**Kick-off: arc welding robot station**

Contract fabricators that run their own lines want a six-axis welding robot that arrives as one station: arm, stand, work table, two-wire feeder and torch. They weld long seams in two shifts and pay for their own repairs. Worn drive parts and broken cables must therefore be replaceable with the arm in place, and a runaway axis should cost a cheap part.

We plan 400 stations a year. Factory cost should stay under €28,000 without control cabinet and power sources. We are a machining and sheet-metal shop that buys its castings. Tooling money for the whole station is €150,000.

What it must do:
- Carry 8 kg at the tool face, with the arm stretched out.
- Reach at least 1.7 m from the base axis to the wrist centre.
- Cover a full turn at the base with no dead sector, and still have mechanical stops.
- Turn at 175°/s or more on the three main axes and 430°/s on the wrist axes.
- Return to a point within ±0.1 mm.
- Feed two 1.2 mm wires into one weld pool, at 350 A each.
- Take a single-wire hose pack of 45 mm diameter inside the forearm and wrist later on.

What it must fit:
- Our present cabinet has six servo channels, one 40-pole motor connector (500 V, 16 A) and one 6-pole M23 data connector with 24 V and RS-485.
- The power sources supply welding current, gas, cooling water and 42 V.
- The stand's floor plate may cover 550 × 400 mm, and it is anchored to concrete.
- The table top may be no higher than 750 mm and carries fixtures of up to 100 kg.
- Everything without cabinets stays under 450 kg, for the customers' small forklifts.

The hall has spatter, grinding dust and splashed water. Aim at IP54 for the arm.

## Design

**1. What loads the arm**

The main static case is the arm stretched level with 8 kg. With estimated masses, the moment at the shoulder (A2) is link 40 kg × 0.39 m + elbow and feeder 59 × 0.8 + forearm and wrist 18 × 1.53 + payload 8 × 1.95 = 106 kg m, or about 1,040 N m. Each kilogram at the elbow costs 8 N m there. Iron therefore stops at the link, and the castings beyond it are aluminium.

**2. Reach and height**

- A2 stands 160 mm ahead of the base axis, the link is 780 mm long, and the wrist centre lies 935 mm forward of and 220 mm above A3. Reach is 160 + 780 + √(935² + 220²) = 1,900 mm.
- The forearm is long because the wrist's leads need 375 mm of free neck in which to twist.
- The riser is 420 mm high. It puts A2 at 940 mm, about 260 mm above the table.
- A spring beside the link would relieve A2, but it adds cost and a wearing part. A 9 N m motor through 145.6:1 at just under 80% gives 1,045 N m, so I leave the spring out. That has a price: with the link level and the forearm tipped about 35° down, the feeder swings forward and A2 needs an estimated 1,090 N m.

**3. A way through the wrist**

Wrist motors at the elbow would need nested shafts in the forearm, which would narrow the hose's way. The A5 and A6 motors sit across a hump beside a 50 mm passage instead. The price is four leads that twist with A4. They lie between a fixed guide tube and a PA12 duct, with a plug at each end, so each is a spare part.

A5 carries the tool in a fork, between its reducer on one side and a ball bearing in a separate cheek on the other. A6 is driven through the A5 reducer's bore by a 1:1 spiral mitre pair.

**4. Torque, axis by axis**

Payload centre assumed: 150 mm ahead of the flange and 120 mm off its axis.

| Axis | Needs | Rated / peak | Ratio |
|---|---|---|---|
| A1 | acceleration only | 880 / 2,450 N m | 122.5 |
| A2 | 1,040 N m level, 1,090 at worst | 1,045 / 3,000 | 145.6 |
| A3 | (18 × 0.75 + 8 × 1.2) × 9.81 = 230 N m level, about 290 with elbow and feeder leaning forward | 400 / 1,020 | 126 |
| A4 | 8 × 9.81 × 0.27 = 21 N m and the wrist's own weight | 66 / 190 | 83 |
| A5 | 21 N m and the head's own weight | 33 / 73 | 71 |
| A6 | 8 × 9.81 × 0.12 = 9 N m | 27 / 69 | 54 |

- Stretched inertia about A1 is some 150 kg m², so its peak torque gives 16 rad/s² and reaches 200°/s in 0.2 s.
- A1's motor stands 104 mm off the axis, which leaves the middle free for cables. Its spur pair sits before the reducer. The pair's 0.2 mm of play shrinks to 0.2 / 80 / 36.75 × 1,900 = 0.13 mm at the wrist. After the reducer it would be 4.8 mm.
- A1's bearings see about (106 + 125 × 0.16) × 9.81 = 1,240 N m of tilt. A reducer of this class should allow about 2,450. A2's peak of 3,000 N m passes that for a moment in an emergency stop, so the supplier must confirm both the lasting and the momentary limit.
- The link is a hollow iron box about 118 × 73 mm with 9 mm walls. At A2's peak, 3,000 N m / 75 cm³ gives 40 MPa.

**5. A full turn, with stops**

One fixed post and one lug cannot allow 370°. The column's lug therefore pushes a loose dog 47 mm along a rail, either way, before it meets a crush tube. With the 4 kg torch set and the motor cut off, a runaway at 200°/s carries about 820 J, which the tube takes in 29 mm at an estimated 28 kN. A full 8 kg makes it about 930 J and 33 mm, of 54 mm free. Only the tube is renewed. A2 and A3 have nylon buffers.

**6. Six resolvers, six data pins**

Six resolvers need 36 signal cores, and the cabinet offers six. A converter board in a sealed box on the column reads them and reports over RS-485. Motors, brakes and earths take 39 of the 40 motor pins. Both harnesses make a turn inside the base, which takes up A1's twist, rise through a 44 mm bore, and run through the hollow link.

**7. Two wires into one pool**

- A feeder on the floor would spare A2 12 kg, or 94 N m. It would also push two wires through the whole hose pack, so the feeder rides on the elbow.
- Its upright panels are 10 mm acetal, because each wire's circuit is live.
- The torch hangs on a laminate flange and a magnetic collision mount. Each copper current tube has 59 mm² for 350 A, or 5.9 A/mm².
- Water at 1.5 l/min warms by 800 W / (0.025 kg/s × 4,186) = 8 K.
- The twin hose pack runs outside the arm, since the torch mount closes the passage.

**8. Stand and table**

The riser is welded from S235 plate on a 490 × 340 × 12 mm foot. A2's peak alone pulls 3,000 / (2 × 0.264) = 5.7 kN on each of two anchors. A 3 mm lid, set in sealant, shuts the 120 mm hole and the four tooling holes in the riser's top, through which the base would be open from below.

The table is 30 mm stainless tube under a 6 mm stainless plate. A 100 kg fixture on a 50 mm spot in the middle bends the plate with 1.96 × 981 N / (6 mm)² = 53 MPa, and it sags by 0.0124 × 981 × 620² / (3.96 × 10⁶) = 1.2 mm. Seams are therefore taught with the fixture on. A 1.5 mm sheet would have to bear some 850 MPa.

**Making it at 400 a year**

- *Sand casting:* base, column and link in ductile iron; arm housing, wrist body, swing housing, cheek, rear cover, belt cover and converter box in A356. Ten patterns cost far less than dies. The €150,000 leaves at most €15,000 for each with its core boxes, and quotes must show whether that is enough. The shapes need draft, cored rooms with openings, and 3 mm on most machined faces.
- *Turning:* flanges, shafts, cable tube, gears and torch parts. Seal tracks on the A4 and A6 shafts are hardened and ground.
- *Laser cutting and bending:* riser plates, table plate, brackets, lids, feeder cover, stop rail.
- *Sawn stock:* table tubes, guide tubes, buffers.
- *Others:* the torch holder and the feeder's acetal panels are milled from plate, the torch neck and its inner tubes are bent, and the lead duct is sintered from powder.
- *Bought:* motors with brakes, reducers, mitre gears, bearings, belts, pulleys, wire drives, collision mount, hose pack end.

**Assembly**

1. Weld and anchor the riser, and screw its lid on.
2. Join column, A1 reducer and base, and bolt the base down with four M16.
3. Add the A1 motor, the A2 drive and the link.
4. Build the elbow with its A3 and A4 gearing on the bench, then bolt it to the link.
5. Build the swing housing, put it in the fork from the open side, fit and tune both belts, and mount the wrist.
6. Pull in the harnesses, fit connector panel and A4 drive, slide in the wrist's leads with their duct and guide tube, then close hatch and cheek.
7. Fit torch, feeder and table; fill oil and master the axes.

For a new A4 belt, unplug the four leads and remove the duct's keeper. Rear cover and belt then pass over the duct.

**Check against the brief**

- 8 kg at full stretch: met. Holding takes at worst 1,090 / 145.6 = 7.5 N m of A2's 9 N m motor, even without the help of friction. Only lifting through that pose takes 9 × 1,090 / 1,045 = 9.4 N m, about 4% more than its rated torque, though far less than its peak.
- Reach: met, 1,900 mm of the 1,700 asked.
- Full turn with stops: met for the arm, ±185°. The crush tubes, and the slack of the hoses to the floor over the whole turn, are to be tested.
- A runaway costs a cheap part: missed as built for A1 if its motor keeps driving, for A4, A5 and A6, which have no hard stops, and for A2 and A3 above the table, where the torch strikes the plate before they reach their buffers. Elsewhere A2's and A3's buffers still have to be worked out for a motor that keeps driving.
- Speeds: met; the slowest main axis makes 175°/s, the slowest wrist axis 430°/s. Their motors allow 4,500 × 6 / 145.6 = 185 and 6,000 × 6 / 83.3 = 432°/s.
- ±0.1 mm: to be tested.
- Two wires at 350 A: to be tested for heat, and for one pool with the wires 16 mm apart.
- 45 mm hose inside: missed as built. The passage is 50 mm clear, but the feeder's supply bundle is clamped about 70 mm behind its rear mouth and must first be led another way. Its bracket must move sideways on the feeder plate, away from the link and out of the guide tube's line; whether the welding cables can take the tighter bend there is still to be checked.
- Cabinet connectors: met, with 39 of 40 motor pins at 400 V and 5.5 A (16 A peak) at most, and 24 V and RS-485 on the six-pole M23.
- Floor plate: met, 490 × 340 mm within 550 × 400. The anchors are still to be chosen: A2's buffer, at 70 kN, pulls 70 × 0.128 / (2 × 0.264) = 17 kN on each of two.
- Table height: met, 682 mm of 750.
- 100 kg fixtures: met, with 53 MPa and 1.2 mm of sag in the middle of the plate. Over one long rail it is 981 × 640 / 4 / 1,548 mm³ = 101 MPa; the steel yields at about 210.
- Mass: met, 384 kg estimated, of 450.
- IP54: missed as built. Gaskets, lip seals and the riser's lid are in place, but base and link stay open round their cables. A split cap on the column, which turns with the cables, must close the base's cable opening, and flexible gaiters those of the link; the shape of both has to be worked out. Until the cap is there, water that runs down the cable tube stays in the base. All are then to be tested for splashes, and the gaiters for twist.
- Repairs in place: missed for the A1 to A5 reducers, as the arm beyond each must come off. There is no cheap cure: would you accept lifting it off for these repairs? Belts and leads come out with the arm standing, but for a wrist lead the bundle's bracket behind the elbow must come off first, so that the guide tube can be drawn out. Changing a harness in base and link, and all times, are to be tested.
- Two shifts: not shown. The reducers' life has to be worked out from the duty, and the twisting leads run to failure on a rig.
- €28,000: not costed. Sand castings, stock belts and the missing spring serve it, but the whole parts list must be priced before release.

Known weak spots: a base motor that keeps driving at peak torque adds 2,450 / 0.192 = 13 kN against the crush tube, which is then too short. A thicker wall must make it fold at 28 + 13 = 41 kN. Today's tube reaches 33 kN at most, so rail, dog, column, base and A1's bearings have to be worked out for 41 × 33 / 28 = 48 kN. The nylon buffers, too, are reckoned with the motor cut off: driving on, A2 adds 3,000 / 0.128 = 23 kN and A3 1,020 / 0.115 = 9 kN, for which buffers and seats have to be worked out. A4, A5 and A6 have no hard stops. Each needs a stop with a cheap buffer; its place has to be worked out, and A6 may lose range. With this torch the controller ends A5's range early; the angle is to be found at low speed on the first station. The outside hoses must be unwound before A4 or A6 use their whole range. The arm can also reach its own table: from the pose drawn, A2 alone drives the torch into the plate after about 9°. That space is to be blocked in the controller when the station is set up, and the collision mount's switch is the second guard. Neither surely saves the torch from a runaway: stretched out at 175°/s, A2 has 590 J, and even its peak torque, less the arm's weight, needs 590 / (3,000 − 1,040) = 0.3 rad, or 17°, to stop it. A cheap link between collision mount and torch, which breaks first, has to be worked out.

To the buyer: the model that follows doesn't have these changes yet. We can't release the station before crush tube, A2 and A3 buffers, wrist stops, the torch's breaking link, column cap and gaiters are in it. May the bundle's bracket wait until you want the single-wire hose? Until you answer, the release waits for it too.

design.py (build123d, millimetres) builds the pieces and their assembly, and ends with product, the parts list, where each made piece names the folder of its shop programs. Its other words: bodies: what moves as one, the first standing still; joins: how the copies of a body hold; joints: a tree, each at 0 in the pose drawn; after: joints that move first; holds_by: the pair that keeps a setting, or hand, or load; couples: gears, screws, belts and cables; cables: drawn only; order: each copy with the way it comes from, and how far; show: about six seconds of the product at work; stands: false if it is held, hung or bolted down; mounted: what a wall, door or bench holds; comes_out: pulls right out; yearly: how many are made in a year; spec: the ratings, loads, sizes and flows of such a product; drives: what moves each axis; tools: tool points with their payload; harnesses: wires and cables with their ends, holds and runs, cut to length. Part 1 of 6:

FILE: design.py
"""Six-axis hollow-wrist arc welding robot, 8 kg, with twin wire feeder and tandem torch, on a riser behind its table."""

import math
from dataclasses import dataclass, replace
from functools import cache

from build123d import *


# Every link has its own frame: x forward, y to the robot's left, z up, with the link arm upright and the forearm level.

# Axes
RISER_H = 420
SHOULDER = (160, 520)  # A2 ahead of A1 and above the mounting face
LINK = 780
OFFSET = 220  # A4 above A3
FOREARM = 935
FLANGE = 88
POSE = {"A1": -24, "A2": -83.5, "A3": 128.4, "A4": 31, "A5": 75, "A6": 0}
RANGE = {"A1": (-185, 185), "A2": (-185, 65), "A3": (-138, 175), "A4": (-165, 165), "A5": (-115, 140), "A6": (-350, 350)}

# Shop sizes
STOCK = 3  # on the machined faces of castings
SPOT_STOCK = 2  # on their spot-faced bosses
GRIND_STOCK = 0.3  # on a ground diameter
RELIEF = (2, 0.4)  # the groove at a ground shoulder: its width, and what it is under the diameter
EDGE_BREAK = 0.3  # on the cut edges that a hand meets; those that the mill or the tumbler breaks are drawn sharp
LEAD = 0.6  # lead-in chamfer
PLAY = 0.04  # off a pilot's diameter
WIDE_PLAY = 0.1  # off the pilots of the two large reducers
PRESS = 0.03  # on a pressed diameter
TIGHT = 0.08  # over the knurl of a clinch nut and the ribs of a plug; these are drawn plain
RUN = 0.05  # between the parts of a bought unit
DRAFT = 1.5
JIG_POINT = 118
PITCH = {3: 0.5, 4: 0.7, 5: 0.8, 6: 1, 8: 1.25, 10: 1.5, 12: 1.75, 16: 2}
CLEAR = {3: 3.4, 4: 4.5, 5: 5.5, 6: 6.6, 8: 9, 10: 11, 12: 13.5, 16: 18}
HEAD = {3: 5.5, 4: 7, 5: 8.5, 6: 10, 8: 13, 10: 16, 12: 18, 16: 24}
KEY = {3: 2.5, 4: 3, 5: 4, 6: 5, 8: 6, 10: 8, 12: 10, 16: 14}


@dataclass(frozen=True)
class Servo:
    """A servo motor. Its mounting face is z = 0 and its shaft points down."""
    name: str
    square: float
    pilot: float
    circle: float
    screw: int
    flange: float
    stator: float  # where stator, brake and resolver end
    brake: float
    length: float
    cap: float
    shaft: float
    reach: float
    power: tuple  # mouths of the two sockets
    signal: tuple
    grams: int
    shoulder: float = 0  # how far out a pulley sits; without one the shaft is splined


LARGE = Servo("AC servo motor 400 V 2.5 kW 9 Nm 4500 rpm with 24 V brake and resolver", 126, 110, 145, 8, 12, 112, 138, 170, 88, 22, 54, (30, 84, 108), (-14, 80, 137), 9500)
MEDIUM = Servo("AC servo motor 400 V 1.3 kW 4 Nm 4500 rpm with 24 V brake and resolver", 100, 80, 115, 8, 10, 84, 112, 140, 88, 19, 40, (-17, 70, 82), (17, 70, 108), 5200)
SMALL = Servo("AC servo motor 400 V 400 W 1.27 Nm 6000 rpm with 24 V brake and resolver", 60, 50, 70, 4, 8, 68, 90, 112, 54, 14, 24, (0, 35, 79), (0, 34, 100), 1500, 14)
SMALL_LONG = replace(SMALL, name=SMALL.name + ", long shaft", reach=37, shoulder=27)


@dataclass(frozen=True)
class Reducer:
    """A reducer with its own output bearing. The case's mounting face is z = 0, the input is above and the output below."""
    name: str
    ratio: float
    outer: float
    flange: float
    circle: float
    screw: int
    screws: int
    pilot: float
    pilot_h: float
    skirt: float
    output: float
    drop: float
    rise: float
    out_circle: float
    out_screw: int
    out_screws: int
    input: float
    input_h: float
    bore: float
    grams: int


A1_GEAR = Reducer("hollow cycloidal reducer 120C 36.75:1 with angular-contact bearings", 36.75, 250, 22, 233, 10, 12, 210, 20, 36, 184, 45, 27, 150, 12, 9, 92, 36, 54, 19500)
A2_GEAR = Reducer("cycloidal reducer 125N 145.6:1 with angular-contact bearings", 145.6, 221, 24, 202, 10, 12, 182, 22, 40, 160, 52, 28, 122, 10, 12, 40, 60, 0, 13900)
A3_GEAR = Reducer("cycloidal reducer 42N 126:1 with angular-contact bearings", 126, 159, 20, 145, 6, 16, 130, 18, 32, 112, 42, 23, 90, 8, 12, 32, 78, 0, 6300)
A4_GEAR = Reducer("large-bore strain wave reducer size 40 50:1 with crossed-roller bearing", 50, 142, 14, 132, 5, 12, 120, 8, 14, 112, 32, 6, 98, 5, 8, 85, 26, 70, 2600)
A5_GEAR = Reducer("high-torque hollow strain wave reducer size 20 50:1, 90 x 29, sealed, with crossed-roller bearing", 50, 90, 11, 84, 3, 12, 76, 7, 11, 70, 22, 4, 58, 4, 8, 36, 7, 18, 890)
A6_GEAR = Reducer("large-bore strain wave reducer size 32 30:1 with crossed-roller bearing", 30, 113, 10, 104, 4, 8, 95, 5, 10, 87, 20, 3, 77, 4, 8, 66, 6, 54, 1050)
OUTPUT_RECESS = 5.5  # the flanges of A4 and A6 reach so far over their reducer's output and its O-ring

# Riser
FOOT_PLATE = (490, 340, 12)
TOP_PLATE, RISER_ISLAND = (390, 390, 18), 250
RISER_CLEAR = RISER_H - FOOT_PLATE[2] - TOP_PLATE[2]
WALL_W, WALL_T, WEB_W, WEB_T, WEB_Y = 286, 20, 170, 10, 130
WEB_WINDOW = (116, 230)
TALL_WINDOW = (WEB_WINDOW[0], 320)
GUSSET_FOOT, GUSSET_TOP, GUSSET_Y = 130, 25, 80
ANCHOR, ANCHOR_D = (205, 132), 22

# Base
FOOT_W, FOOT_T, FOOT_BOLT = 370, 25, 155
BASE_R, BASE_RIM_R, BASE_H, BASE_WALL = 168, 176, 308, 10
DECK_LOW, DECK = 235, 260
PANEL_X, PANEL_Z, PANEL_W, PANEL_H = -245, 105, 190, 150
SHEET, CONNECTOR_T, GASKET_SHEET, GASKET = 3, 6, 1, 0.8  # gaskets are squeezed by a fifth
A1_STOP_R, STOP_LUG, STOP_LUG_LOW, STOP_LUG_TOP, LUG_BLEND = 192, (179.5, 209, 28), 292, 366, 18  # the lug's inner and outer radius, and its width
DOG_D, DOG_COLLAR, DOG_HEAD, DOG_TRAVEL, RAIL, RAIL_TOP = 30, (56, 8), (26, 35), 47, (60, 310, 20), 278
# If A1, A2 or A3 runs into its stop with the motor cut off, it crushes a buffer, and only that is renewed. A1's is a tube, which folds at an even 28 kN and 33 at most, and takes 820 J in 29 mm.
# A2's takes 590 J in 12 mm, at 70 kN at most, and A3's 140 J in 7 mm, at 30 kN at most.
# Across, free length, seated length
A1_BUFFER, A2_BUFFER, A3_BUFFER = (20, 54, 14), (25, 30, 8), (16, 14, 5)
A1_BUFFER_WALL = 2
SHORT_REACH, LONG_REACH, NOTCH = 14, 31, (5, 0.5)  # a mastering cartridge's pin, and the drilled notch that the gauge pushes it into
MOTOR_SOCKET, DATA_SOCKET, EARTH_STUD = (22, 105), (-58, 105), (-15, 142)
TUBE_D, TUBE_BORE, TUBE_FLANGE = 50, 44, 6

# Rotating column
RING_R, RING_LOW, SKIRT_LOW, RING_TOP = 177, 305, BASE_H + 3, 376
BARREL_R, A2_MOTOR_Y, A2_GEAR_Y = 114, 26, -42
MODULE, WHEEL_TEETH, PINION_TEETH, GEAR_W, BACKLASH = 2, 80, 24, 18, 0.1
A1_MOTOR_ANGLE, A1_MOTOR_Z = 195, 396
WHEEL_Z = RING_LOW + A1_GEAR.input_h
WHEEL_PILOT, WHEEL_CIRCLE, A1_SEAL_Z = 62, 77, 362
EYE, EYE_Z = (150, -6), 642
A2_STOP_R, A2_STOP_ANGLE, BUFFER_Y, BUTTRESS_Y = 128, 12, -93, -108
BOX_AT, BOX_SIZE, BOX_BACK, BOX_FRONT, BOX_WALL = (-38, 471), (148, 154), 95, 140, 4
BOARD, BOARD_Z, BOARD_Y = (110, 66, 1.6), 503, 108
BOARD_HOLE_D, BOARD_PLUGS = 3.2, [-27 + 13.5 * k for k in range(6)] + [-39.5]
GLAND = (119, 425)

# Link arm
LINK_SEAT, LINK_RIM, LINK_IN, LINK_OUT, LINK_PAD, LINK_WALL = -94, -80, -113, -186, -188, 9
LINK_FLOOR, LINK_DISH, LINK_SUMP = -114, -108, 44
LINK_PARTING = (LINK_IN + LINK_OUT) / 2
HATCH_AT, HATCH, HATCH_HOLE = (27, 400), (80, 170), (58, 120)
A2_MOUTH, A3_MOUTH, MOUTH_LAND = 142, 108, 12
A3_STOP_R, A3_POST, A3_POST_FOOT, A3_POST_ANGLE = 115, (25, 22), (90, 14), 18.5
LINK_EARTH, LINK_CLAMP, LINK_BOSS_Y = (27, 425), (27, 385), -133
LINK_EAR_Y = (-123, -111)

# Arm housing
ELBOW_R, A3_MOTOR_Y, A3_GEAR_Y = 94, 32, -52
HUB, LOBE = (0, OFFSET, 80), (112, 127, 46)
HOUSING_REAR, HOUSING_FRONT, HOUSING_WALL, NOSE_END, NOSE_R = 40, 160, 6, 224, 77
A4_AXIS, A4_MOTOR, A4_GEAR_X = (0, OFFSET), (105.5, 130), 180  # set by the 520 mm belt
A4_WALL, A4_INPUT_SEAL, A4_BORE_SEAL = (150, 165), (A4_GEAR.input, 100, 9), (75, 90, 8)  # the wall and the seals that close the A4 reducer's oil room
GAUGE_HOLDER, A4_GAUGE_R, A4_GAUGE_ANGLE = (16, 12, 30), 88, -35
A4_GAUGE_X = NOSE_END + GAUGE_HOLDER[0] / 2
DRIVE_PLATE_X, REAR_COVER_X = 30, 5
PAD_Z = 302
HOUSING_GROMMET = (34, 108)
GROMMET_D, GROMMET_BORES, GROMMET_APART = 25, (4, 5), 5  # it closes round the A4 motor's power and signal leads
ELBOW_BRACKET = (-20, 104)
HOUSING_TIES, TIE_PAD_D, TIE_PAD_Z = [(95, 62), (95, 86)], 17, LOBE[1] - LOBE[2] - 1

# Wrist
NECK_END, NECK_FLANGE, NECK_FLANGE_D, NECK_CIRCLE, NECK_R, NECK_SPIGOT = -697, 11, 146, 132, 55, 80
FORK, WEB_Y_OUT, RIM_Y, CHEEK_T, WRIST_WALL = 66, 74, 86, 14, 5
COVER_Y, COVER_SEAT = RIM_Y + GASKET, 105
A5_MOTOR, A6_MOTOR = (-181.1, 57), (-319.4, 57)  # set by the 500 and 860 mm belts
BELT_PITCH, BELT_W, PULLEY_W = 5, 10, 12
A4_TEETH, A5_TEETH, A6_TEETH = (36, 60), (20, 28), (30, 54)
A5_PULLEY_Y, A6_PULLEY_Y = 80, 93
COVER_SCREWS = [(44, -29), (-11, 56), (-104, 78), (-200, 90), (-285, 92), (-49, -46), (-150, -32), (-253, -27), (-359, 14)]
CHEEK_SCREWS = [(-245, 89), (-356, 10), (-345, -57), (-306, -57), (-247, -12), (-141, 60)]
CHEEK_PINS = [(-141, 40), (-326, -60)]  # a round pin locates the cheek, and a diamond pin clocks it
DIAMOND_PIN, PIN_LAND, PIN_PRESS = (5, 18), 0.8, 0.02  # its shank is p6, and the two blind holes hold it captive
TIE_X, TIE_BAR, TIE_BAR_SIZE, WRIST_EARTH = -302, (-47, -4), (6, 30), (-250, 40)
PASSAGE, GUIDE_WALL, GUIDE_BUSH = 50, 1, (57, 20)  # the hollow wrist's clear bore
GUIDE_D = PASSAGE + 2 * GUIDE_WALL
DUCT_D, DUCT_WALL, DUCT_ENDS, DUCT_COLLAR = 67, 1.5, (-9, 258), 20  # the wrist's own leads lie between its guide tube and this duct
EAR_R, EAR_IN, EAR_OUT, SWING_HEAD, SWING_SIZE, A6_GEAR_X = 49, 25.5, 50, 45, (128, 140), 56
MITRE_MODULE, MITRE_TEETH, MITRE_SPIRAL, MITRE_FACE, MITRE_FLOOR = 1.5, 48, 35, 7, 29
SHAFT_D, SHAFT_ENDS, SHAFT_COLLAR = 12, (37, 100), (53, 87)
PINION_BEARING, SHAFT_BEARING, WHEEL_BEARING, SHAFT_SEAL = (SHAFT_D, 24, 6), (SHAFT_D, 21, 5), (60, 78, 10), (14, 22, 4)
WHEEL_BEARING_X, PINION_BEARING_Y, SHAFT_SEAL_Y = A6_GEAR_X - A6_GEAR.input_h - WHEEL_BEARING[2], SHAFT_COLLAR[0] - PINION_BEARING[2], SHAFT_COLLAR[0] + 6
MITRE_SHIM, MITRE_SPIGOT, WAVE_WASHER, WAVE_GAP = 0.5, 12, (17, 20.6, 0.4, 1.6), 1.2  # the washer's bore, outside, thickness and free height
A5_BOSS, A5_GRIP = (86, 79), 3.5  # the A5 reducer's output is sunk into a boss in the belt case
TYPE_PLATE, TYPE_PLATE_AT = (46, 15, 0.8), (-315, -44)
TOOL_FLANGE_D, TOOL_CIRCLE, TOOL_SPIGOT = 95, 60, 5  # the passage, bored H7, centres the tool

# Torch, from the flange face
INSULATOR_D, INSULATOR_H, MOUNT_D, MOUNT_H = 74, 35, 100, 44
HOLDER_X, HOLDER_W, TORCH_TILT = INSULATOR_H + MOUNT_H, 36, 10
TORCH_Z, CLAMP_X, CLAMP_L, CLAMP_D, BODY_D, CLAMP_FLAT = -119, 55, 68, 78, 56, 37
NECK_X, NECK_D, NECK_WALL, NECK_RUN, NECK_BEND, NECK_ANGLE, NECK_TAIL = 178, 42, 2, 115, 90, 40, 30
NOZZLE_D, NOZZLE_L, WIRE_D = 52, 66, 1.2
TIP_APART, WATER_APART, CURRENT_TUBE, WATER_TUBE = 8, 12, (10, 2.5), (5, 0.5)

# Feeder, on the arm housing
FEEDER_Y, FEEDER_FLOOR, FEEDER_CREASE, FEEDER_TOP = 124, PAD_Z + 8, 443, 570
FEEDER_HALF, FEEDER_FOOT, FEEDER_BEND, SKIN, PANEL_T = 122, 60, 10, 1.5, 10
FEEDER_FRONT, FEEDER_REAR, LID_REAR, LID_SPLIT = 156, -159, -44, 4
FRONT_PANEL_X, MID_PANEL_X, REAR_PANEL_X = 128, -40, -146
WIRE_Y, WIRE_ZS = -42, (364, 482)  # both drives lie under the lid, one above the other
SUPPLY_SPOTS, WIRE_GUIDE, WIRE_GUIDE_L = [(35, 356), (35, 446)], (6, 1.5), 66
BUNDLE, BUNDLE_D, PACK_CLAMP, PACK_CLAMP_Z = (-120, -20, 250), 52, (86, 30, 66), 225

# Cable clamps: the bores for the motor and the signal bundle
CLAMP_BLOCK, CLAMP_BORE_H, CLAMP_APART = (52, 26, 35), 22, 14
BRACKET_HOLE, CABLE_BRACKET_HOLE = 40, 100
TRUNK_BORES, ARM_BORES, WRIST_BUNDLES = (17.7, 4.5), (13.8, 13), (10, 11)
TIE_MOUNT_H, COLUMN_TIE = 9, (-20, 50)

# Table, sample and teach pendant
TABLE_AT, TABLE, TABLE_TUBE, TABLE_WALL, TABLE_PLATE = (20, -735), (700, 650, 675.5), 30, 1.5, 6
SAMPLE_AT, SAMPLE, SAMPLE_WEB, SAMPLE_BEAD = (0, -790), (500, 120, 6), 104, 7
PENDANT_AT, PENDANT_TURN, PENDANT, PENDANT_TILT = (-138, -560), 28, (292, 200, 26), 20


# ---------------------------------------------------------------- places and sketches

PLANES = {"X": Plane.YZ, "Y": Plane.XZ, "Z": Plane.XY}
CENTRE = (0, 0)
ADD, CUT = Mode.ADD, Mode.SUBTRACT


def point(axis, spot, level):
    """The point at a level along an axis; spot holds the other two coordinates in x, y, z order."""
    values = list(spot)
    values.insert("XYZ".index(axis[-1]), level)
    return Vector(*values)


def sign(side):
    return -1 if side[0] == "-" else 1


def seat(side, spot, level, turn=0):
    """The place of a piece whose z points to that side."""
    across = (0, 1, 0) if side[-1] == "X" else (1, 0, 0)
    return Plane(point(side, spot, level), x_dir=across, z_dir=point(side, CENTRE, sign(side))).location * Rot(0, 0, turn)


def polar(radius, angle, centre=CENTRE):
    return (centre[0] + radius * math.cos(math.radians(angle)), centre[1] + radius * math.sin(math.radians(angle)))


def ring(diameter, count, centre=CENTRE, start=0):
    return [polar(diameter / 2, start + 360 * k / count, centre) for k in range(count)]


def corners(half_u, half_v, centre=CENTRE):
    return [(centre[0] + a * half_u, centre[1] + b * half_v) for a, b in ((1, 1), (-1, 1), (-1, -1), (1, -1))]


def joined(bends):
    """A face from corners (one point) and arcs (three points), with straight lines between them."""
    edges = []
    for bend, following in zip(bends, bends[1:] + bends[:1]):
        if len(bend) == 3:
            edges.append(Edge.make_three_point_arc(*bend))
        if (bend[-1] - following[0]).length > 1e-5:
            edges.append(Edge.make_line(bend[-1], following[0]))
    return Face(Wire(edges))


def outline(*points):
    """A polygon; a third number rounds that corner."""
    bends = []
    for k, corner in enumerate(points):
        here = Vector(*corner[:2])
        if len(corner) == 2 or not corner[2]:
            bends.append([here])
            continue
        back, on = ((Vector(*points[j % len(points)][:2]) - here).normalized() for j in (k - 1, k + 1))
        half, radius = math.acos(back.dot(on)) / 2, corner[2]
        leg = radius / math.tan(half)
        bends.append([here + back * leg, here + (back + on).normalized() * (radius / math.sin(half) - radius), here + on * leg])
    return joined(bends)


def wrap(circles, inset=0):
    """The outline that a band takes anticlockwise round circles (u, v, r); a negative radius is a hollow."""
    circles = [(u, v, r - inset) for u, v, r in circles]
    normals = [math.degrees(math.atan2(b[1] - a[1], b[0] - a[0]) - math.acos((a[2] - b[2]) / math.dist(a[:2], b[:2]))) for a, b in zip(circles, circles[1:] + circles[:1])]
    bends = []
    for k, (u, v, r) in enumerate(circles):
        turn = (normals[k] - normals[k - 1]) % (360 if r > 0 else -360)
        bends.append([Vector(*polar(r, normals[k - 1] + turn * share, (u, v))) for share in (0, 0.5, 1)])
    return joined(bends)


def oblong(width, height, radius, centre=CENTRE):
    """The corner circles of a rounded rectangle."""
    return [(*spot, radius) for spot in corners(width / 2 - radius, height / 2 - radius, centre)]


def panel(width, height, radius=0, centre=CENTRE):
    return outline(*[(*spot, radius) for spot in corners(width / 2, height / 2, centre)])


def disc(diameter, centre=CENTRE):
    return Face(Wire.make_circle(diameter / 2, Plane((*centre, 0))))


def laid(axis, sketch, level):
    return Pos(point(axis, CENTRE, level)) * (PLANES[axis[-1]] * sketch)


def prism(axis, sketch, start, end, mode=ADD):
    """Extrudes a sketch between two levels of an axis."""
    return extrude(laid(axis, sketch, start), abs(end - start), dir=point(axis, CENTRE, end - start).normalized(), mode=mode)


def rod(axis, spots, diameter, start, end, mode=ADD):
    faces = [laid(axis, disc(diameter, spot), start) for spot in spots]
    return extrude(faces, abs(end - start), dir=point(axis, CENTRE, end - start).normalized(), mode=mode)


def turned(*profile, axis="Z", spot=CENTRE, mode=ADD):
    """Revolves a profile of (radius, level) about an axis through a spot."""
    place = seat("+" + axis[-1], spot, 0, 17)
    return revolve(place * (Plane.XZ * outline(*profile)), Axis.Z.located(place), mode=mode)


def stepped(*steps, lead=LEAD):
    """The profile of a row of (diameter, from, to), with both ends chamfered; a negative lead suits a bore."""
    points = [(d / 2, z) for d, low, high in steps for z in (low, high)]
    (r0, z0), (r1, z1) = points[0], points[-1]
    return [(r0 - lead, z0), (r0, z0 + abs(lead)), *points[1:-1], (r1, z1 - abs(lead)), (r1 - lead, z1)]


def bore_of(*steps, lead=LEAD):
    return stepped(*steps, lead=-lead)[::-1]


def relief_groove(d, shoulder, way):
    """The groove (diameter, from, to) between a shoulder and the ground seat that lies that way from it."""
    return (d - RELIEF[1], *sorted((shoulder, shoulder + way * RELIEF[0])))


def edges_at(shape, axis, level):
    k = "XYZ".index(axis)
    return [edge for edge in shape.edges() if all(abs(tuple(edge @ t)[k] - level) < 1e-3 for t in (0, 0.4, 1))]


def slab(axis, sketch, start, end, round_start=0, round_end=0):
    """An extrusion with the edges of its end faces rounded."""
    with BuildPart() as body:
        prism(axis, sketch, start, end)
        for level, radius in ((start, round_start), (end, round_end)):
            if radius:
                fillet(edges_at(body, axis, level), radius)
    return body.part


def drafted(axis, circles, start, end, inset=0, radius=0, draft=DRAFT):
    """A body that narrows by the draft from its start to its rounded end."""
    with BuildPart() as body:
        narrow = inset + abs(end - start) * math.tan(math.radians(draft))
        loft([laid(axis, wrap(circles, inset), start), laid(axis, wrap(circles, narrow), end)], ruled=True)
        if radius:
            fillet(edges_at(body, axis, end), radius)
    return body.part


def strip(path, thickness, radius):
    """The section of a bent sheet. The path is its inner face and turns to the left."""
    ways = [(Vector(*b) - Vector(*a)).normalized() for a, b in zip(path, path[1:])]
    rights = [Vector(way.Y, -way.X) for way in ways]
    mitres = [rights[0], *((a + b) / (1 + a.dot(b)) for a, b in zip(rights, rights[1:])), rights[-1]]
    outer = [tuple(Vector(*spot) + mitre * thickness)[:2] for spot, mitre in zip(path, mitres)]
    return outline(path[0], *[(*spot, radius) for spot in path[1:-1]], path[-1], outer[-1], *[(*spot, radius + thickness) for spot in outer[-2:0:-1]], outer[0])


def deburred_strip(axis, path, thickness, radius, start, end):
    """A bent sheet that is too limp for the tumbler, with its cut edges broken on both sides."""
    with BuildPart() as sheet:
        prism(axis, strip(path, thickness, radius), start, end)
        tips = [point(axis, spot, (start + end) / 2) for spot in (path[0], path[-1])]
        cut = sheet.faces().filter_by(Axis((0, 0, 0), point(axis, CENTRE, 1))) + [min(sheet.faces(), key=lambda face: (face.center() - tip).length) for tip in tips]
        chamfer([edge for face in cut for edge in face.edges() if sum(edge in other.edges() for other in cut) == 1], EDGE_BREAK)
    return sheet.part


# ---------------------------------------------------------------- machined features

@dataclass
class Flat:
    """A face that is milled to a level, inside a sketch."""
    name: str
    side: str
    sketch: Face
    level: float
    stock: float = STOCK

    def solids(self):
        return [Solid.extrude(laid(self.side, self.sketch, self.level), point(self.side, CENTRE, sign(self.side) * (self.stock + 0.5)))]


@dataclass
class Round:
    """A round feature that goes in from a level, at each of its spots."""
    name: str
    side: str
    spots: list
    level: float
    d: float
    depth: float
    frames: list = None  # for holes in slanted faces

    def places(self):
        return [frame * seat(self.side, spot, self.level, 31) for frame in self.frames or [Location()] for spot in self.spots]

    def solids(self):
        tool = Solid.revolve(Plane.XZ * outline(*self.profile()), 360, Axis.Z)
        return [place * tool for place in self.places()]


@dataclass
class Bore(Round):
    """A flat-bottomed bore. A fit is H7 and has a lead-in; cored is the hole that is there before, island a spigot that stays."""
    fit: bool = False
    cored: float = 0
    island: float = 0
    above: float = 0.5
    lead: float = LEAD

    def profile(self):
        r, lead = self.d / 2, self.lead * (self.fit and not self.island)
        return [(self.island / 2, self.above), (self.island / 2, -self.depth), (r, -self.depth), *([(r, -lead), (r + lead, 0)] if lead else []), (r + lead, self.above)]


class SpotFace(Bore):
    """A seat on a cast boss, cut in one plunge."""


@dataclass
class Hole(Round):
    """A drilled hole, with the drill's point beyond the depth."""
    above: float = 0.5
    point: float = 140

    @property
    def drill(self):
        return self.d, self.depth

    def profile(self):
        (d, depth), r = self.drill, self.d / 2
        return [(0, self.above), (0, -depth - d / 2 / math.tan(math.radians(self.point / 2))), (d / 2, -depth), *([(d / 2, -self.depth), (r, -self.depth)] if d < self.d else []), (r, self.above)]


class Tapped(Hole):
    @property
    def drill(self):
        return round(self.d - PITCH[self.d], 2), self.depth + 2 * PITCH[self.d]


class Reamed(Hole):
    @property
    def drill(self):
        return round(self.d - 0.2, 1), self.depth + (0.2 if self.point == JIG_POINT else 1)


def machine(features):
    for feature in features:
        add(feature.solids(), mode=CUT)


def gauge_holes(side, spot, level, wall, frames=None):
    """The thread of a mastering cartridge, and the way for its pin through the rest of the wall."""
    return [Tapped("mastering cartridge", side, [spot], level, 6, 10, frames), *([Hole("gauge pin", side, [spot], level, 3.4, wall + 1, frames)] if wall > 12 else [])]


def notch(side, spot, level, frames=None):
    return Hole("mastering notch", side, [spot], level, *NOTCH, frames, point=JIG_POINT)


def buffer_sockets(buffer, frames):
    return Hole("buffer sockets", "+Z", [CENTRE], 0, buffer[0] + 0.1, buffer[2], frames, point=JIG_POINT)


def threads(features):
    """The tapped holes of a bought unit."""
    return [{"male": False, "d": f.d, "pitch": PITCH[f.d], "from": point(f.side, spot, f.level), "to": point(f.side, spot, f.level - sign(f.side) * f.depth)}
            for f in features if isinstance(f, Tapped) for spot in f.spots]


def stud(d, length):
    return [{"male": True, "d": d, "pitch": PITCH[d], "from": [0, 0, 0], "to": [0, 0, -length]}]


# ---------------------------------------------------------------- riser

FOOT_BOLTS, FOOT_PINS = corners(FOOT_BOLT, FOOT_BOLT), [(120, 168), (120, -168)]
RISER_LID_D, RISER_LID_SCREWS = 210, ring(180, 4)
RISER_TOP_CUTS = [
    Flat("robot seat", "+Z", panel(TOP_PLATE[0] + 4, TOP_PLATE[1] + 4).make_holes([disc(RISER_ISLAND).outer_wire()]), 0, stock=2),
    Tapped("base bolts", "+Z", FOOT_BOLTS, 0, 16, TOP_PLATE[2] + 4),
    Reamed("locating pins", "+Z", FOOT_PINS, 0, 12, 13),
    Tapped("lid screws", "+Z", RISER_LID_SCREWS, 2, 5, 12),
]


def make_riser_foot():
    with BuildPart() as foot:
        prism("Z", panel(*FOOT_PLATE[:2], 10), 0, FOOT_PLATE[2])
        rod("Z", corners(*ANCHOR), ANCHOR_D, 0, FOOT_PLATE[2], CUT)
    return foot.part


def make_riser_wall():
    with BuildPart() as wall:
        prism("Z", panel(WALL_W, RISER_CLEAR), 0, WALL_T)
        prism("Z", panel(*WEB_WINDOW, WEB_WINDOW[0] / 2), 0, WALL_T, CUT)
    return wall.part


def make_riser_web():
    with BuildPart() as web:
        prism("Z", panel(WEB_W, RISER_CLEAR), 0, WEB_T)
        prism("Z", panel(*TALL_WINDOW, TALL_WINDOW[0] / 2), 0, WEB_T, CUT)
    return web.part


def make_riser_gusset():
    with BuildPart() as gusset:
        prism("Z", outline((0, 0), (GUSSET_FOOT, 0), (GUSSET_FOOT, 30), (GUSSET_TOP, RISER_CLEAR), (0, RISER_CLEAR)), 0, WEB_T)
    return gusset.part


def riser_top_blank():
    with BuildPart() as plate:
        prism("Z", panel(*TOP_PLATE[:2], 30), -TOP_PLATE[2], 2)
        rod("Z", [CENTRE], 120, -TOP_PLATE[2], 2, CUT)
    return plate.part


RISER_TOP_TOOLING = [Hole("tooling holes", "+Z", corners(60, 60), 2, 9, 26)]


def make_riser_top():
    with BuildPart() as plate:
        add(riser_top_blank())
        machine(RISER_TOP_TOOLING + RISER_TOP_CUTS)
    return plate.part


def make_riser_lid():
    """It lies on the top's island and shuts the base from below."""
    with BuildPart() as lid:
        rod("Z", [CENTRE], RISER_LID_D, 0, SHEET)
        rod("Z", RISER_LID_SCREWS, CLEAR[5], 0, SHEET, CUT)
    return lid.part


# ---------------------------------------------------------------- base

PANEL_SCREWS = [(y, PANEL_Z + z) for y in (-82, 0, 82) for z in (-64, 64)]
A1_OUT_SCREWS, TUBE_SCREWS = ring(A1_GEAR.out_circle, A1_GEAR.out_screws), ring(66, 3)
RAIL_X, RAIL_Z, RAIL_LOW = RAIL[0] / 2 - A1_STOP_R, RAIL_TOP - RAIL[2] / 2, RAIL_TOP - RAIL[2]
RAIL_SCREWS, RAIL_SLEEVE = [(RAIL_X, y) for y in (-100, 100)], (13, 18, 28)  # dowel sleeves round the screws take the blow
RAIL_BOSS_LOW = RAIL_LOW - 46
RAIL_WASHER = (13, 26, 4)  # thick and hard, since it bridges the sleeve
FOOT_EYES = [(-112, 166), (-112, -166)]  # with the column's eye they take the three legs of the lifting tackle
A1_DRAIN, A1_DRAIN_Z, A1_SUMP_R = Rot(0, 0, 260), 247, 55
TROUGH_DRAIN, TROUGH_Z = Rot(0, 0, 240), DECK - 6  # the column's deck drains into the trough round the A1 reducer, and that through the wall
FACE_RINGS = {"A1": 120, "A2": 100, "A3": 72}  # bores of the 2 mm O-rings inside the carrier screws
GAUGE_ANGLES, GAUGE_Z, GAUGE_R = (76, 116), 344, RING_R + 12
POST_D, POST_SHANK, POST_Z = 12, (10, 18), BASE_H - 8  # the post with A1's mastering notch stands inside the column's skirt
POST_AT = polar(GAUGE_R - LONG_REACH - 1.5 - POST_D / 2, GAUGE_ANGLES[0])
BASE_TOOLING = [Hole("tooling holes", "-Z", corners(170, 122), -STOCK, 9, FOOT_T + 8)]
BASE_CUTS = [
    Flat("mounting face", "-Z", panel(FOOT_W + 4, FOOT_W + 4), 0),
    Bore("seat of the carrier screws", "-Z", [CENTRE], DECK_LOW - STOCK, 180, STOCK, cored=TUBE_D - 2 * STOCK),
    Bore("mouth for the cable tube", "-Z", [CENTRE], DECK_LOW, TUBE_D - 1, 3, fit=True, cored=TUBE_D - 2 * STOCK, lead=2),
    Reamed("locating pins", "-Z", FOOT_PINS, 0, 12.05, 15),
    Hole("base bolts", "-Z", FOOT_BOLTS, 0, CLEAR[16], FOOT_T + 5),
    Tapped("cable tube screws", "-Z", TUBE_SCREWS, DECK_LOW, 5, 12),
    Bore("reducer seat", "+Z", [CENTRE], DECK + 6, A1_GEAR.output, 6, fit=True, cored=TUBE_D - 2 * STOCK),
    Bore("O-ring seat", "+Z", [CENTRE], DECK, FACE_RINGS["A1"] + 4, 1.5, cored=TUBE_D - 2 * STOCK),
    Bore("cable tube seat", "+Z", [CENTRE], DECK - 1.5, TUBE_D, DECK - DECK_LOW - 1, fit=True, cored=TUBE_D - 2 * STOCK),
    Hole("oil sump", "+Z", [(A1_SUMP_R, 0)], DECK, 8.5, DECK - A1_DRAIN_Z + 1, [A1_DRAIN], point=JIG_POINT),
    Hole("carrier screws", "+Z", A1_OUT_SCREWS, DECK, CLEAR[12], DECK - DECK_LOW + 1),
    Bore("washer seats", "+Z", FOOT_BOLTS, FOOT_T + STOCK, 34, STOCK),
    Flat("panel face", "-X", panel(PANEL_W + 4, PANEL_H + 4, 0, (0, PANEL_Z)), PANEL_X),
    Tapped("panel screws", "-X", PANEL_SCREWS, PANEL_X, 6, 11),
    Bore("stop rail seats", "+Z", RAIL_SCREWS, RAIL_LOW + STOCK, 29, STOCK),
    Reamed("stop rail's sleeves", "+Z", RAIL_SCREWS, RAIL_LOW, RAIL_SLEEVE[1], RAIL_SLEEVE[2] - RAIL[2] + 2),
    Tapped("stop rail screws", "+Z", RAIL_SCREWS, RAIL_LOW, 12, 33),
    Bore("notch post's seat", "+Z", [POST_AT], POST_Z + STOCK, POST_D + 8, STOCK),
    Reamed("notch post", "+Z", [POST_AT], POST_Z, POST_SHANK[0], POST_SHANK[1] + 2),
    Tapped("eye bolts", "+Z", FOOT_EYES, FOOT_T + STOCK, 10, 20),
    Hole("oil way", "+X", [(0, A1_DRAIN_Z)], BASE_RIM_R, 10, BASE_RIM_R - A1_SUMP_R - 2, [A1_DRAIN], point=JIG_POINT),
    Tapped("oil drain", "+X", [(0, A1_DRAIN_Z)], BASE_RIM_R, 12, 15, [A1_DRAIN]),
    Hole("trough drain", "+X", [(0, TROUGH_Z + 4)], BASE_RIM_R, 8.5, 22, [TROUGH_DRAIN], point=JIG_POINT),
]


def base_casting():
    with BuildPart() as base:
        turned((0, 10), (BASE_R - 2, 10), (BASE_R + 5, BASE_H - 22, 6), (BASE_RIM_R, BASE_H - 18, 3), (BASE_RIM_R, BASE_H, 5), (0, BASE_H))
        add(slab("Z", panel(FOOT_W, FOOT_W, 30), -STOCK, FOOT_T + STOCK, round_end=4))
        fillet(base.edges(Select.NEW), 6)
        add(slab("X", panel(PANEL_W, PANEL_H, 14, (0, PANEL_Z)), PANEL_X - STOCK, -120))
        for x, y in RAIL_SCREWS:
            add(slab("Z", wrap([(x, y, 16), (0.8 * x, 0.8 * y, 24)]), RAIL_BOSS_LOW, RAIL_LOW - 2, round_start=8))
        inner = BASE_R - BASE_WALL
        turned((0, -STOCK), (inner - 2, -STOCK), (inner + 4, DECK_LOW + 5, 12), (98, DECK_LOW + 5, 6), (88, DECK_LOW - STOCK), (0, DECK_LOW - STOCK), mode=CUT)
        turned((0, DECK + STOCK), (88, DECK + STOCK), (89, DECK + 6), (102, DECK + 6, 2), (106, TROUGH_Z, 5), (inner + 5, TROUGH_Z, 10), (inner + 7, BASE_H), (0, BASE_H), mode=CUT)
        # The wall steps in behind the stop rail. A rib carries the oil way, and a boss the notch post.
        prism("Z", panel(24, 200, 0, (RAIL_X + 2, 0)) & disc(2 * BASE_R), DECK - 10, BASE_H - 7)
        prism("X", panel(150, RAIL[2] + 2 * DOG_COLLAR[1] + 4, 0, (0, RAIL_Z)), RAIL_X - 20, RAIL_X + 1, CUT)
        rod("Z", RAIL_SCREWS, 27, RAIL_LOW - 2, RAIL_LOW + STOCK)
        add(A1_DRAIN * slab("X", disc(22, (0, A1_DRAIN_Z)), 92, BASE_RIM_R))
        rod("Z", [POST_AT], 30, DECK - 10, POST_Z + STOCK)
        rod("Z", [CENTRE], TUBE_D - 2 * STOCK, DECK_LOW - 10, BASE_H, CUT)
        prism("X", panel(PANEL_W - 24, PANEL_H - 42, 10, (0, PANEL_Z)), PANEL_X - STOCK, -100, CUT)
        prism("X", panel(PANEL_W - 20, PANEL_H - 20, 8, (0, PANEL_Z)), PANEL_X + 18, -100, CUT)
    return base.part


def make_base():
    with BuildPart() as base:
        add(base_casting())
        machine(BASE_TOOLING + BASE_CUTS)
    return base.part


POST_NOTCH = notch("+X", (0, GAUGE_Z - POST_Z), POST_D / 2)


def notch_post_blank():
    with BuildPart() as post:
        (d, length), top = POST_SHANK, GAUGE_Z - POST_Z + 6
        turned((0, -length), *stepped((d + PRESS, -length, 0), (POST_D + 4, 0, 7), (POST_D, 7, top)), (0, top))
    return post.part


def make_a1_notch_post():
    with BuildPart() as post:
        add(notch_post_blank())
        machine([POST_NOTCH])
    return post.part


SLOT_END = DOG_TRAVEL + DOG_D / 2 + A1_BUFFER[1]
DOG_L = RAIL[2] + 0.6
DOG_THREAD = Tapped("washer screw", "-Z", [CENTRE], -DOG_L, 16, 20)
RAIL_PLAY = 0.1  # on the sleeves' holes; it takes up the scatter of their distance
RAIL_CUTS = [Reamed("sleeves", "+Z", RAIL_SCREWS, RAIL_TOP, RAIL_SLEEVE[1] + RAIL_PLAY, RAIL[2] + 1)]


def stop_rail_blank():
    with BuildPart() as rail:
        span, end, floor, outer = (RAIL_LOW, RAIL_TOP), RAIL[1] / 2, SLOT_END + A1_BUFFER[2], RAIL_X - RAIL[0] - 5
        half = [(RAIL_X, 72, 20), (RAIL_X + 19, 100, 16), (RAIL_X + 19, 126, 16), (RAIL_X - 14, end, 16), (outer + 12, end, 16), (outer, end - 25, 40)]
        prism("Z", outline(*half, *[(x, -y, radius) for x, y, radius in half[::-1]]), *span)
        prism("Z", panel(DOG_D + 0.4, 2 * SLOT_END, 5, (-A1_STOP_R, 0)), *span, CUT)
        prism("Z", panel(A1_BUFFER[0] + 0.2, 2 * floor, 0, (-A1_STOP_R, 0)), *span, CUT)
        rod("Z", corners(A1_BUFFER[0] / 2 + 0.1, floor - 4, (-A1_STOP_R, 0)), 8, *span, CUT)  # the pockets' corners are relieved
    return rail.part


def make_a1_stop_rail():
    with BuildPart() as rail:
        add(stop_rail_blank())
        machine(RAIL_CUTS)
    return rail.part


def stop_dog_blank():
    with BuildPart() as dog:
        (collar, collar_h), (head, top) = DOG_COLLAR, DOG_HEAD
        turned((0, -DOG_L), *stepped((DOG_D, -DOG_L, 0), (collar, 0, collar_h), (head, collar_h, top)), (0, top))
    return dog.part


def make_a1_stop_dog():
    """The column's lug drags it along the rail, so that A1 is stopped only after more than half a turn each way."""
    with BuildPart() as dog:
        add(stop_dog_blank())
        machine([DOG_THREAD])
    return dog.part


def stop_buffer(section, free, seated):
    return slab("Z", section, -seated, free)


def make_a1_buffer():
    return stop_buffer(disc(A1_BUFFER[0]) - disc(A1_BUFFER[0] - 2 * A1_BUFFER_WALL), *A1_BUFFER[1:])


def make_a2_buffer():
    return stop_buffer(disc(A2_BUFFER[0]), *A2_BUFFER[1:])


def make_a3_buffer():
    return stop_buffer(disc(A3_BUFFER[0]), *A3_BUFFER[1:])


BRACKET_SCREWS = [(-18, -22), (18, -22)]
PANEL_BRACKET = (0, 82)
SOCKET_SCREWS = corners(51.5, 16)
PANEL_CUTS = [
    Tapped("socket screws", "-X", [(MOTOR_SOCKET[0] + u, MOTOR_SOCKET[1] + v) for u, v in SOCKET_SCREWS], -CONNECTOR_T, 4, CONNECTOR_T + 2),
    Tapped("bracket screws", "-X", [(PANEL_BRACKET[0] + u, PANEL_BRACKET[1] + v) for u, v in BRACKET_SCREWS], -CONNECTOR_T, 5, CONNECTOR_T + 2),
    Tapped("earth stud", "-X", [EARTH_STUD], -CONNECTOR_T, 6, CONNECTOR_T + 2),
]


def connector_panel_blank():
    with BuildPart() as plate:
        prism("X", panel(PANEL_W, PANEL_H, 14, (0, PANEL_Z)), -CONNECTOR_T, 0)
        rod("X", PANEL_SCREWS, CLEAR[6], -CONNECTOR_T, 0, CUT)
        prism("X", panel(82, 35, 3, MOTOR_SOCKET), -CONNECTOR_T, 0, CUT)  # size 16B bulkhead housing
        rod("X", [DATA_SOCKET], 20, -CONNECTOR_T, 0, CUT)
    return plate.part


def make_connector_panel():
    with BuildPart() as plate:
        add(connector_panel_blank())
        machine(PANEL_CUTS)
    return plate.part


def make_panel_gasket():
    with BuildPart() as gasket:
        prism("X", panel(PANEL_W, PANEL_H, 14, (0, PANEL_Z)), -GASKET_SHEET, 0)
        prism("X", panel(PANEL_W - 24, PANEL_H - 42, 10, (0, PANEL_Z)), -GASKET_SHEET, 0, CUT)
        rod("X", PANEL_SCREWS, CLEAR[6], -GASKET_SHEET, 0, CUT)
    return gasket.part


BRACKET_FOOT, BRACKET_LIP, BRACKET_W = 31, 14, 54


def bracket_cuts(height):
    return [Hole("foot screws", "-Z", BRACKET_SCREWS, 0, CLEAR[5], SHEET + 1), Hole("clamp screw", "+Y", [(0, height)], 0, CLEAR[6], SHEET + 1)]


def bracket_path(height):
    return [(-BRACKET_FOOT, SHEET), (-SHEET, SHEET), (-SHEET, height + BRACKET_LIP)]


def bent_bracket(height):
    """Stands on z = 0; what it carries lies against y = 0."""
    with BuildPart() as bracket:
        prism("X", strip(bracket_path(height), SHEET, SHEET), -BRACKET_W / 2, BRACKET_W / 2)
        machine(bracket_cuts(height))
    return bracket.part


def make_angle_bracket():
    return bent_bracket(BRACKET_HOLE)


def make_cable_bracket():
    return bent_bracket(CABLE_BRACKET_HOLE)


TUBE_L, TUBE_GROOVE = RING_TOP - DECK_LOW, 12
TUBE_GROOVE_SIZES = (TUBE_D - 3.1, TUBE_GROOVE - 1.4, TUBE_GROOVE + 1.4)  # for a 47 x 2 O-ring
CABLE_TUBE_CUTS = [Hole("flange screws", "-Z", TUBE_SCREWS, -TUBE_FLANGE, CLEAR[5], TUBE_FLANGE + 1)]


def cable_tube_blank():
    with BuildPart() as tube:
        d = TUBE_D - PLAY
        turned(*stepped((80, -TUBE_FLANGE, 0), (d, 0, TUBE_GROOVE_SIZES[1]), TUBE_GROOVE_SIZES, (d, TUBE_GROOVE_SIZES[2], TUBE_L), lead=1.5),
               *bore_of((TUBE_BORE, -TUBE_FLANGE, TUBE_L)))
    return tube.part


def make_cable_tube():
    with BuildPart() as tube:
        add(cable_tube_blank())
        machine(CABLE_TUBE_CUTS)
    return tube.part


# ---------------------------------------------------------------- rotating column

A1_MOTOR = polar(MODULE * (WHEEL_TEETH + PINION_TEETH) / 2, A1_MOTOR_ANGLE)
A1_CASE_SCREWS = ring(A1_GEAR.circle, A1_GEAR.screws)
# Each A2 buffer stands on a buttress, with its z toward the link's lug and its free end at this angle round the shoulder.
A2_BUFFERS = [Pos(SHOULDER[0], BUFFER_Y, SHOULDER[1]) * Rot(0, -angle, 0) * Pos(A2_STOP_R - 3, 0, -way * A2_BUFFER[1]) * Rot(0, 90 - 90 * way, 0) for angle, way in ((-92.3, 1), (188.8, -1))]
BUTTRESS_W, BUTTRESSES = 31, [(44, 16), (104, 0)]  # the front and the rear one: its length behind the buffer, and its foot
A2_NOTCH = polar(128, 211)
A2_OIL, A2_DRAIN, A1_OIL, POCKET_Y = (SHOULDER[0] + 76, SHOULDER[1] + 37), (SHOULDER[0] + 12, SHOULDER[1] - 84), (0, -74), 2
COLUMN_BRACKET, LOOP_CLAMP = (0, -29), (-10, -130)
BOX_BRACKETS = [(BOX_AT[0] + u, BOX_BACK) for u in (-38, 38)]
COLUMN_BRACKET_SCREWS = [(x + u, y + v) for x, y in (COLUMN_BRACKET, *BOX_BRACKETS) for u, v in BRACKET_SCREWS]
COLUMN_PADS, LUG_BACK = ring(A1_GEAR.circle, 8), 159
COLUMN_TOOLING = [Hole("drain and tooling holes", "-Z", [polar(150, angle) for angle in (55, 145, 235, 290)], 355, 9, 24)]

COLUMN_CUTS = [
    Bore("tooling pads", "-Z", COLUMN_PADS, STOP_LUG_LOW, 28, RING_LOW - STOCK - STOP_LUG_LOW),
    Bore("A1 reducer face", "-Z", [CENTRE], RING_LOW - STOCK, 270, STOCK, cored=A1_GEAR.pilot - 2 * STOCK),
    Bore("A1 reducer pilot", "-Z", [CENTRE], RING_LOW, A1_GEAR.pilot, 30, fit=True, cored=172),
    Bore("A1 seal seat", "-Z", [CENTRE], A1_SEAL_Z, 65, 8, fit=True, cored=TUBE_D + 4),
    Tapped("A1 case screws", "-Z", A1_CASE_SCREWS, RING_LOW, 10, 21),
    Flat("A1 motor face", "+Z", panel(133, 133, 24, A1_MOTOR), A1_MOTOR_Z),
    Bore("A1 motor pilot", "+Z", [A1_MOTOR], A1_MOTOR_Z, LARGE.pilot, 4, fit=True, cored=60),
    Tapped("A1 motor screws", "+Z", ring(LARGE.circle, 4, A1_MOTOR, 45), A1_MOTOR_Z, 8, 16),
    Bore("eye bolt seat", "+Z", [EYE], EYE_Z + STOCK, 32, STOCK),
    Tapped("eye bolt", "+Z", [EYE], EYE_Z, 10, 20),
    Tapped("A1 oil filler", "+Z", [A1_OIL], RING_TOP, 12, 18),
    Tapped("brackets and tie mount", "+Z", COLUMN_BRACKET_SCREWS + [COLUMN_TIE], RING_TOP, 5, 9),
    Tapped("loop clamp", "+Z", [LOOP_CLAMP], RING_TOP, 6, 12),
    Bore("A2 reducer face", "-Y", [SHOULDER], A2_GEAR_Y - STOCK, 226, STOCK, cored=A2_GEAR.pilot - 2 * STOCK),
    Bore("A2 reducer pilot", "-Y", [SHOULDER], A2_GEAR_Y, A2_GEAR.pilot, 24, fit=True, cored=A2_GEAR.pilot - 2 * STOCK),
    Tapped("A2 case screws", "-Y", ring(A2_GEAR.circle, A2_GEAR.screws, SHOULDER), A2_GEAR_Y, 10, 19),
    buffer_sockets(A2_BUFFER, A2_BUFFERS),
    notch("-Y", A2_NOTCH, BUTTRESS_Y, [Pos(SHOULDER[0], 0, SHOULDER[1])]),
    Flat("A2 motor face", "+Y", panel(130, 130, 14, SHOULDER), A2_MOTOR_Y),
    Bore("A2 motor pilot", "+Y", [SHOULDER], A2_MOTOR_Y, LARGE.pilot, 8, fit=True, cored=46),
    Bore("A2 seal seat", "+Y", [SHOULDER], A2_MOTOR_Y - 8, 55, 10, fit=True, cored=46),
    Tapped("A2 motor screws", "+Y", ring(LARGE.circle, 4, SHOULDER, 45), A2_MOTOR_Y, 8, 16),
    Tapped("A2 oil filler", "+Y", [A2_OIL], A2_MOTOR_Y - STOCK, 12, 33),
    Tapped("A2 oil drain", "+Y", [A2_DRAIN], POCKET_Y, 12, 18),
    *gauge_holes("+X", (0, GAUGE_Z), GAUGE_R, LONG_REACH, [Rot(0, 0, angle) for angle in GAUGE_ANGLES]),
]


def face_pocket(centre, angle, inner, outer, left, right):
    """A cast pocket between a motor's flange and the rim of its barrel."""
    return Pos(*centre) * Rot(0, 0, angle) * outline((inner, -right, 4), (outer, -right / 2, 30), (outer, min(left, right / 2), 8 if left < right else 30), (inner, left, 4))


def stop_lug():
    """The A1 stop lug blends into the skirt, which is thickened behind it, and hangs over the base's rim."""
    near, far, width = STOP_LUG
    half = [(far, width / 2, 4), (RING_R - 2.5, width / 2, LUG_BLEND), (RING_R - 9, 45), (LUG_BACK, 62)]
    with BuildPart() as lug:
        prism("Z", outline(*half, *[(x, -y, *radius) for x, y, *radius in half[::-1]]), STOP_LUG_LOW, STOP_LUG_TOP)
        turned((0, STOP_LUG_LOW), (near, STOP_LUG_LOW), (near, SKIRT_LOW, 9), (0, SKIRT_LOW), mode=CUT)
        prism("Y", outline((RING_R + 8, STOP_LUG_TOP), (far, STOP_LUG_TOP - 10), (far, STOP_LUG_TOP)), -width, width, CUT)
    return lug.part


def column_casting():
    with BuildPart() as column:
        # The turntable: a skirt over the base, a raised rim and a sunk deck.
        turned((0, RING_LOW - STOCK), (132, RING_LOW - STOCK), (134, 355, 8), (RING_R - 12, 355, 8), (RING_R - 10, SKIRT_LOW), (RING_R, SKIRT_LOW, 2), (RING_R - 1.5, RING_TOP + 6, 7),
               (RING_R - 12, RING_TOP + 6, 2), (RING_R - 17, RING_TOP, 4), (0, RING_TOP))
        # The shoulder leans forward on its foot; its tail arches over the cables.
        side = [(60, 366, 8), (158, 366, 8), (*SHOULDER, BARREL_R), (75, 535, 75), (-5, 552, 12), (-5, 505, 12), (2, 440, -42)]
        add(slab("Y", wrap(side), A2_GEAR_Y + STOCK, A2_MOTOR_Y - STOCK, 3, 8))
        loft([laid("Z", outline((50, -36, 8), (front, -36, 12), (front + 3, -6, 60), (front - lean, left, 16), (50, left, 16)), z)
              for z, front, lean, left in ((366, 170, 22, 92), (384, 175, 16, 60), (404, 192, 10, 34), (432, 212, 4, 20))])
        rod("Y", [SHOULDER], A2_GEAR.outer, A2_GEAR_Y - STOCK, 0)
        prism("Y", panel(128, 128, 14, SHOULDER), 0, A2_MOTOR_Y + STOCK)
        prism("Z", panel(132, 132, 24, A1_MOTOR), 360, A1_MOTOR_Z + STOCK)
        rod("Z", [A1_MOTOR], 78, 320, 360)
        rod("Z", [EYE], 30, EYE_Z - 20, EYE_Z + STOCK)
        add(stop_lug())
        rod("Z", COLUMN_PADS, 24, STOP_LUG_LOW, RING_LOW)  # as cast it stands level on these and the lug
        for angle in GAUGE_ANGLES:
            add(Rot(0, 0, angle) * slab("X", panel(26, 28, 8, (0, GAUGE_Z)), RING_R - 5, GAUGE_R, round_end=3))
        for angle, left in ((0, 20), (90, 60), (270, 60)):
            add(slab("Y", face_pocket(SHOULDER, angle, 71, 97, left, 60), POCKET_Y, A2_MOTOR_Y, round_start=3), mode=CUT)
        # Cored rooms for the reducers and the A1 gears.
        seat_r = A1_GEAR.pilot / 2 - STOCK
        turned((0, 300), (seat_r, 300), (seat_r, RING_LOW + 27), (86, RING_LOW + 27), (86, A1_SEAL_Z, 2), (TUBE_D / 2 + 2, A1_SEAL_Z), (TUBE_D / 2 + 2, 380), (0, 380), mode=CUT)
        turned((0, 330), (9, 330), (14, 335), (30, 335), (30, 400), (0, 400), spot=A1_MOTOR, mode=CUT)
        add(slab("Y", outline((60, 380, 6), (128, 380, 6), (128, 408, 6), (104, 418, 40), (60, 462, 6)), -50, 12, round_end=4), mode=CUT)
        seat_r = A2_GEAR.pilot / 2 - STOCK
        turned((0, -50), (seat_r, -50), (seat_r, -11, 3), (23, -11), (23, 30), (0, 30), axis="Y", spot=SHOULDER, mode=CUT)
        add(Rot(0, 0, -46) * slab("Y", outline((RING_R + 1, 326), (RING_R + 1, RING_TOP + 8), (RING_R - 16, RING_TOP + 8)), -62, 62), mode=CUT)  # room for the link at its forward stop
        # Buttresses carry the A2 buffers; both stand on the deck.
        for place, (length, foot) in zip(A2_BUFFERS, BUTTRESSES):
            add(place * slab("Y", panel(BUTTRESS_W + foot, length, 3, (foot / 2, -length / 2)), BUTTRESS_Y - BUFFER_Y, -24 - BUFFER_Y, 2, 2))
    return column.part


def make_rotating_column():
    with BuildPart() as column:
        add(column_casting())
        machine(COLUMN_TOOLING + COLUMN_CUTS)
    return column.part


def involute(teeth):
    """A spur gear's outline, with a tooth on +x."""
    pitch, pressure = MODULE * teeth / 2, math.radians(20)
    base, root, tip = pitch * math.cos(pressure), pitch - 1.25 * MODULE, pitch + MODULE

    def half(r):
        roll = math.acos(min(base / r, 1))
        return math.degrees((math.pi * MODULE / 2 - BACKLASH) / (2 * pitch) + math.tan(pressure) - pressure - math.tan(roll) + roll)

    flank, bends = (max(base, root), pitch, tip), []
    for k in range(teeth):
        middle = 360 * k / teeth
        bends += [[Vector(*polar(root, middle - half(root)))], [Vector(*polar(r, middle - half(r))) for r in flank],
                  [Vector(*polar(r, middle + half(r))) for r in flank[::-1]], [Vector(*polar(root, middle + half(root)))]]
    return joined(bends)
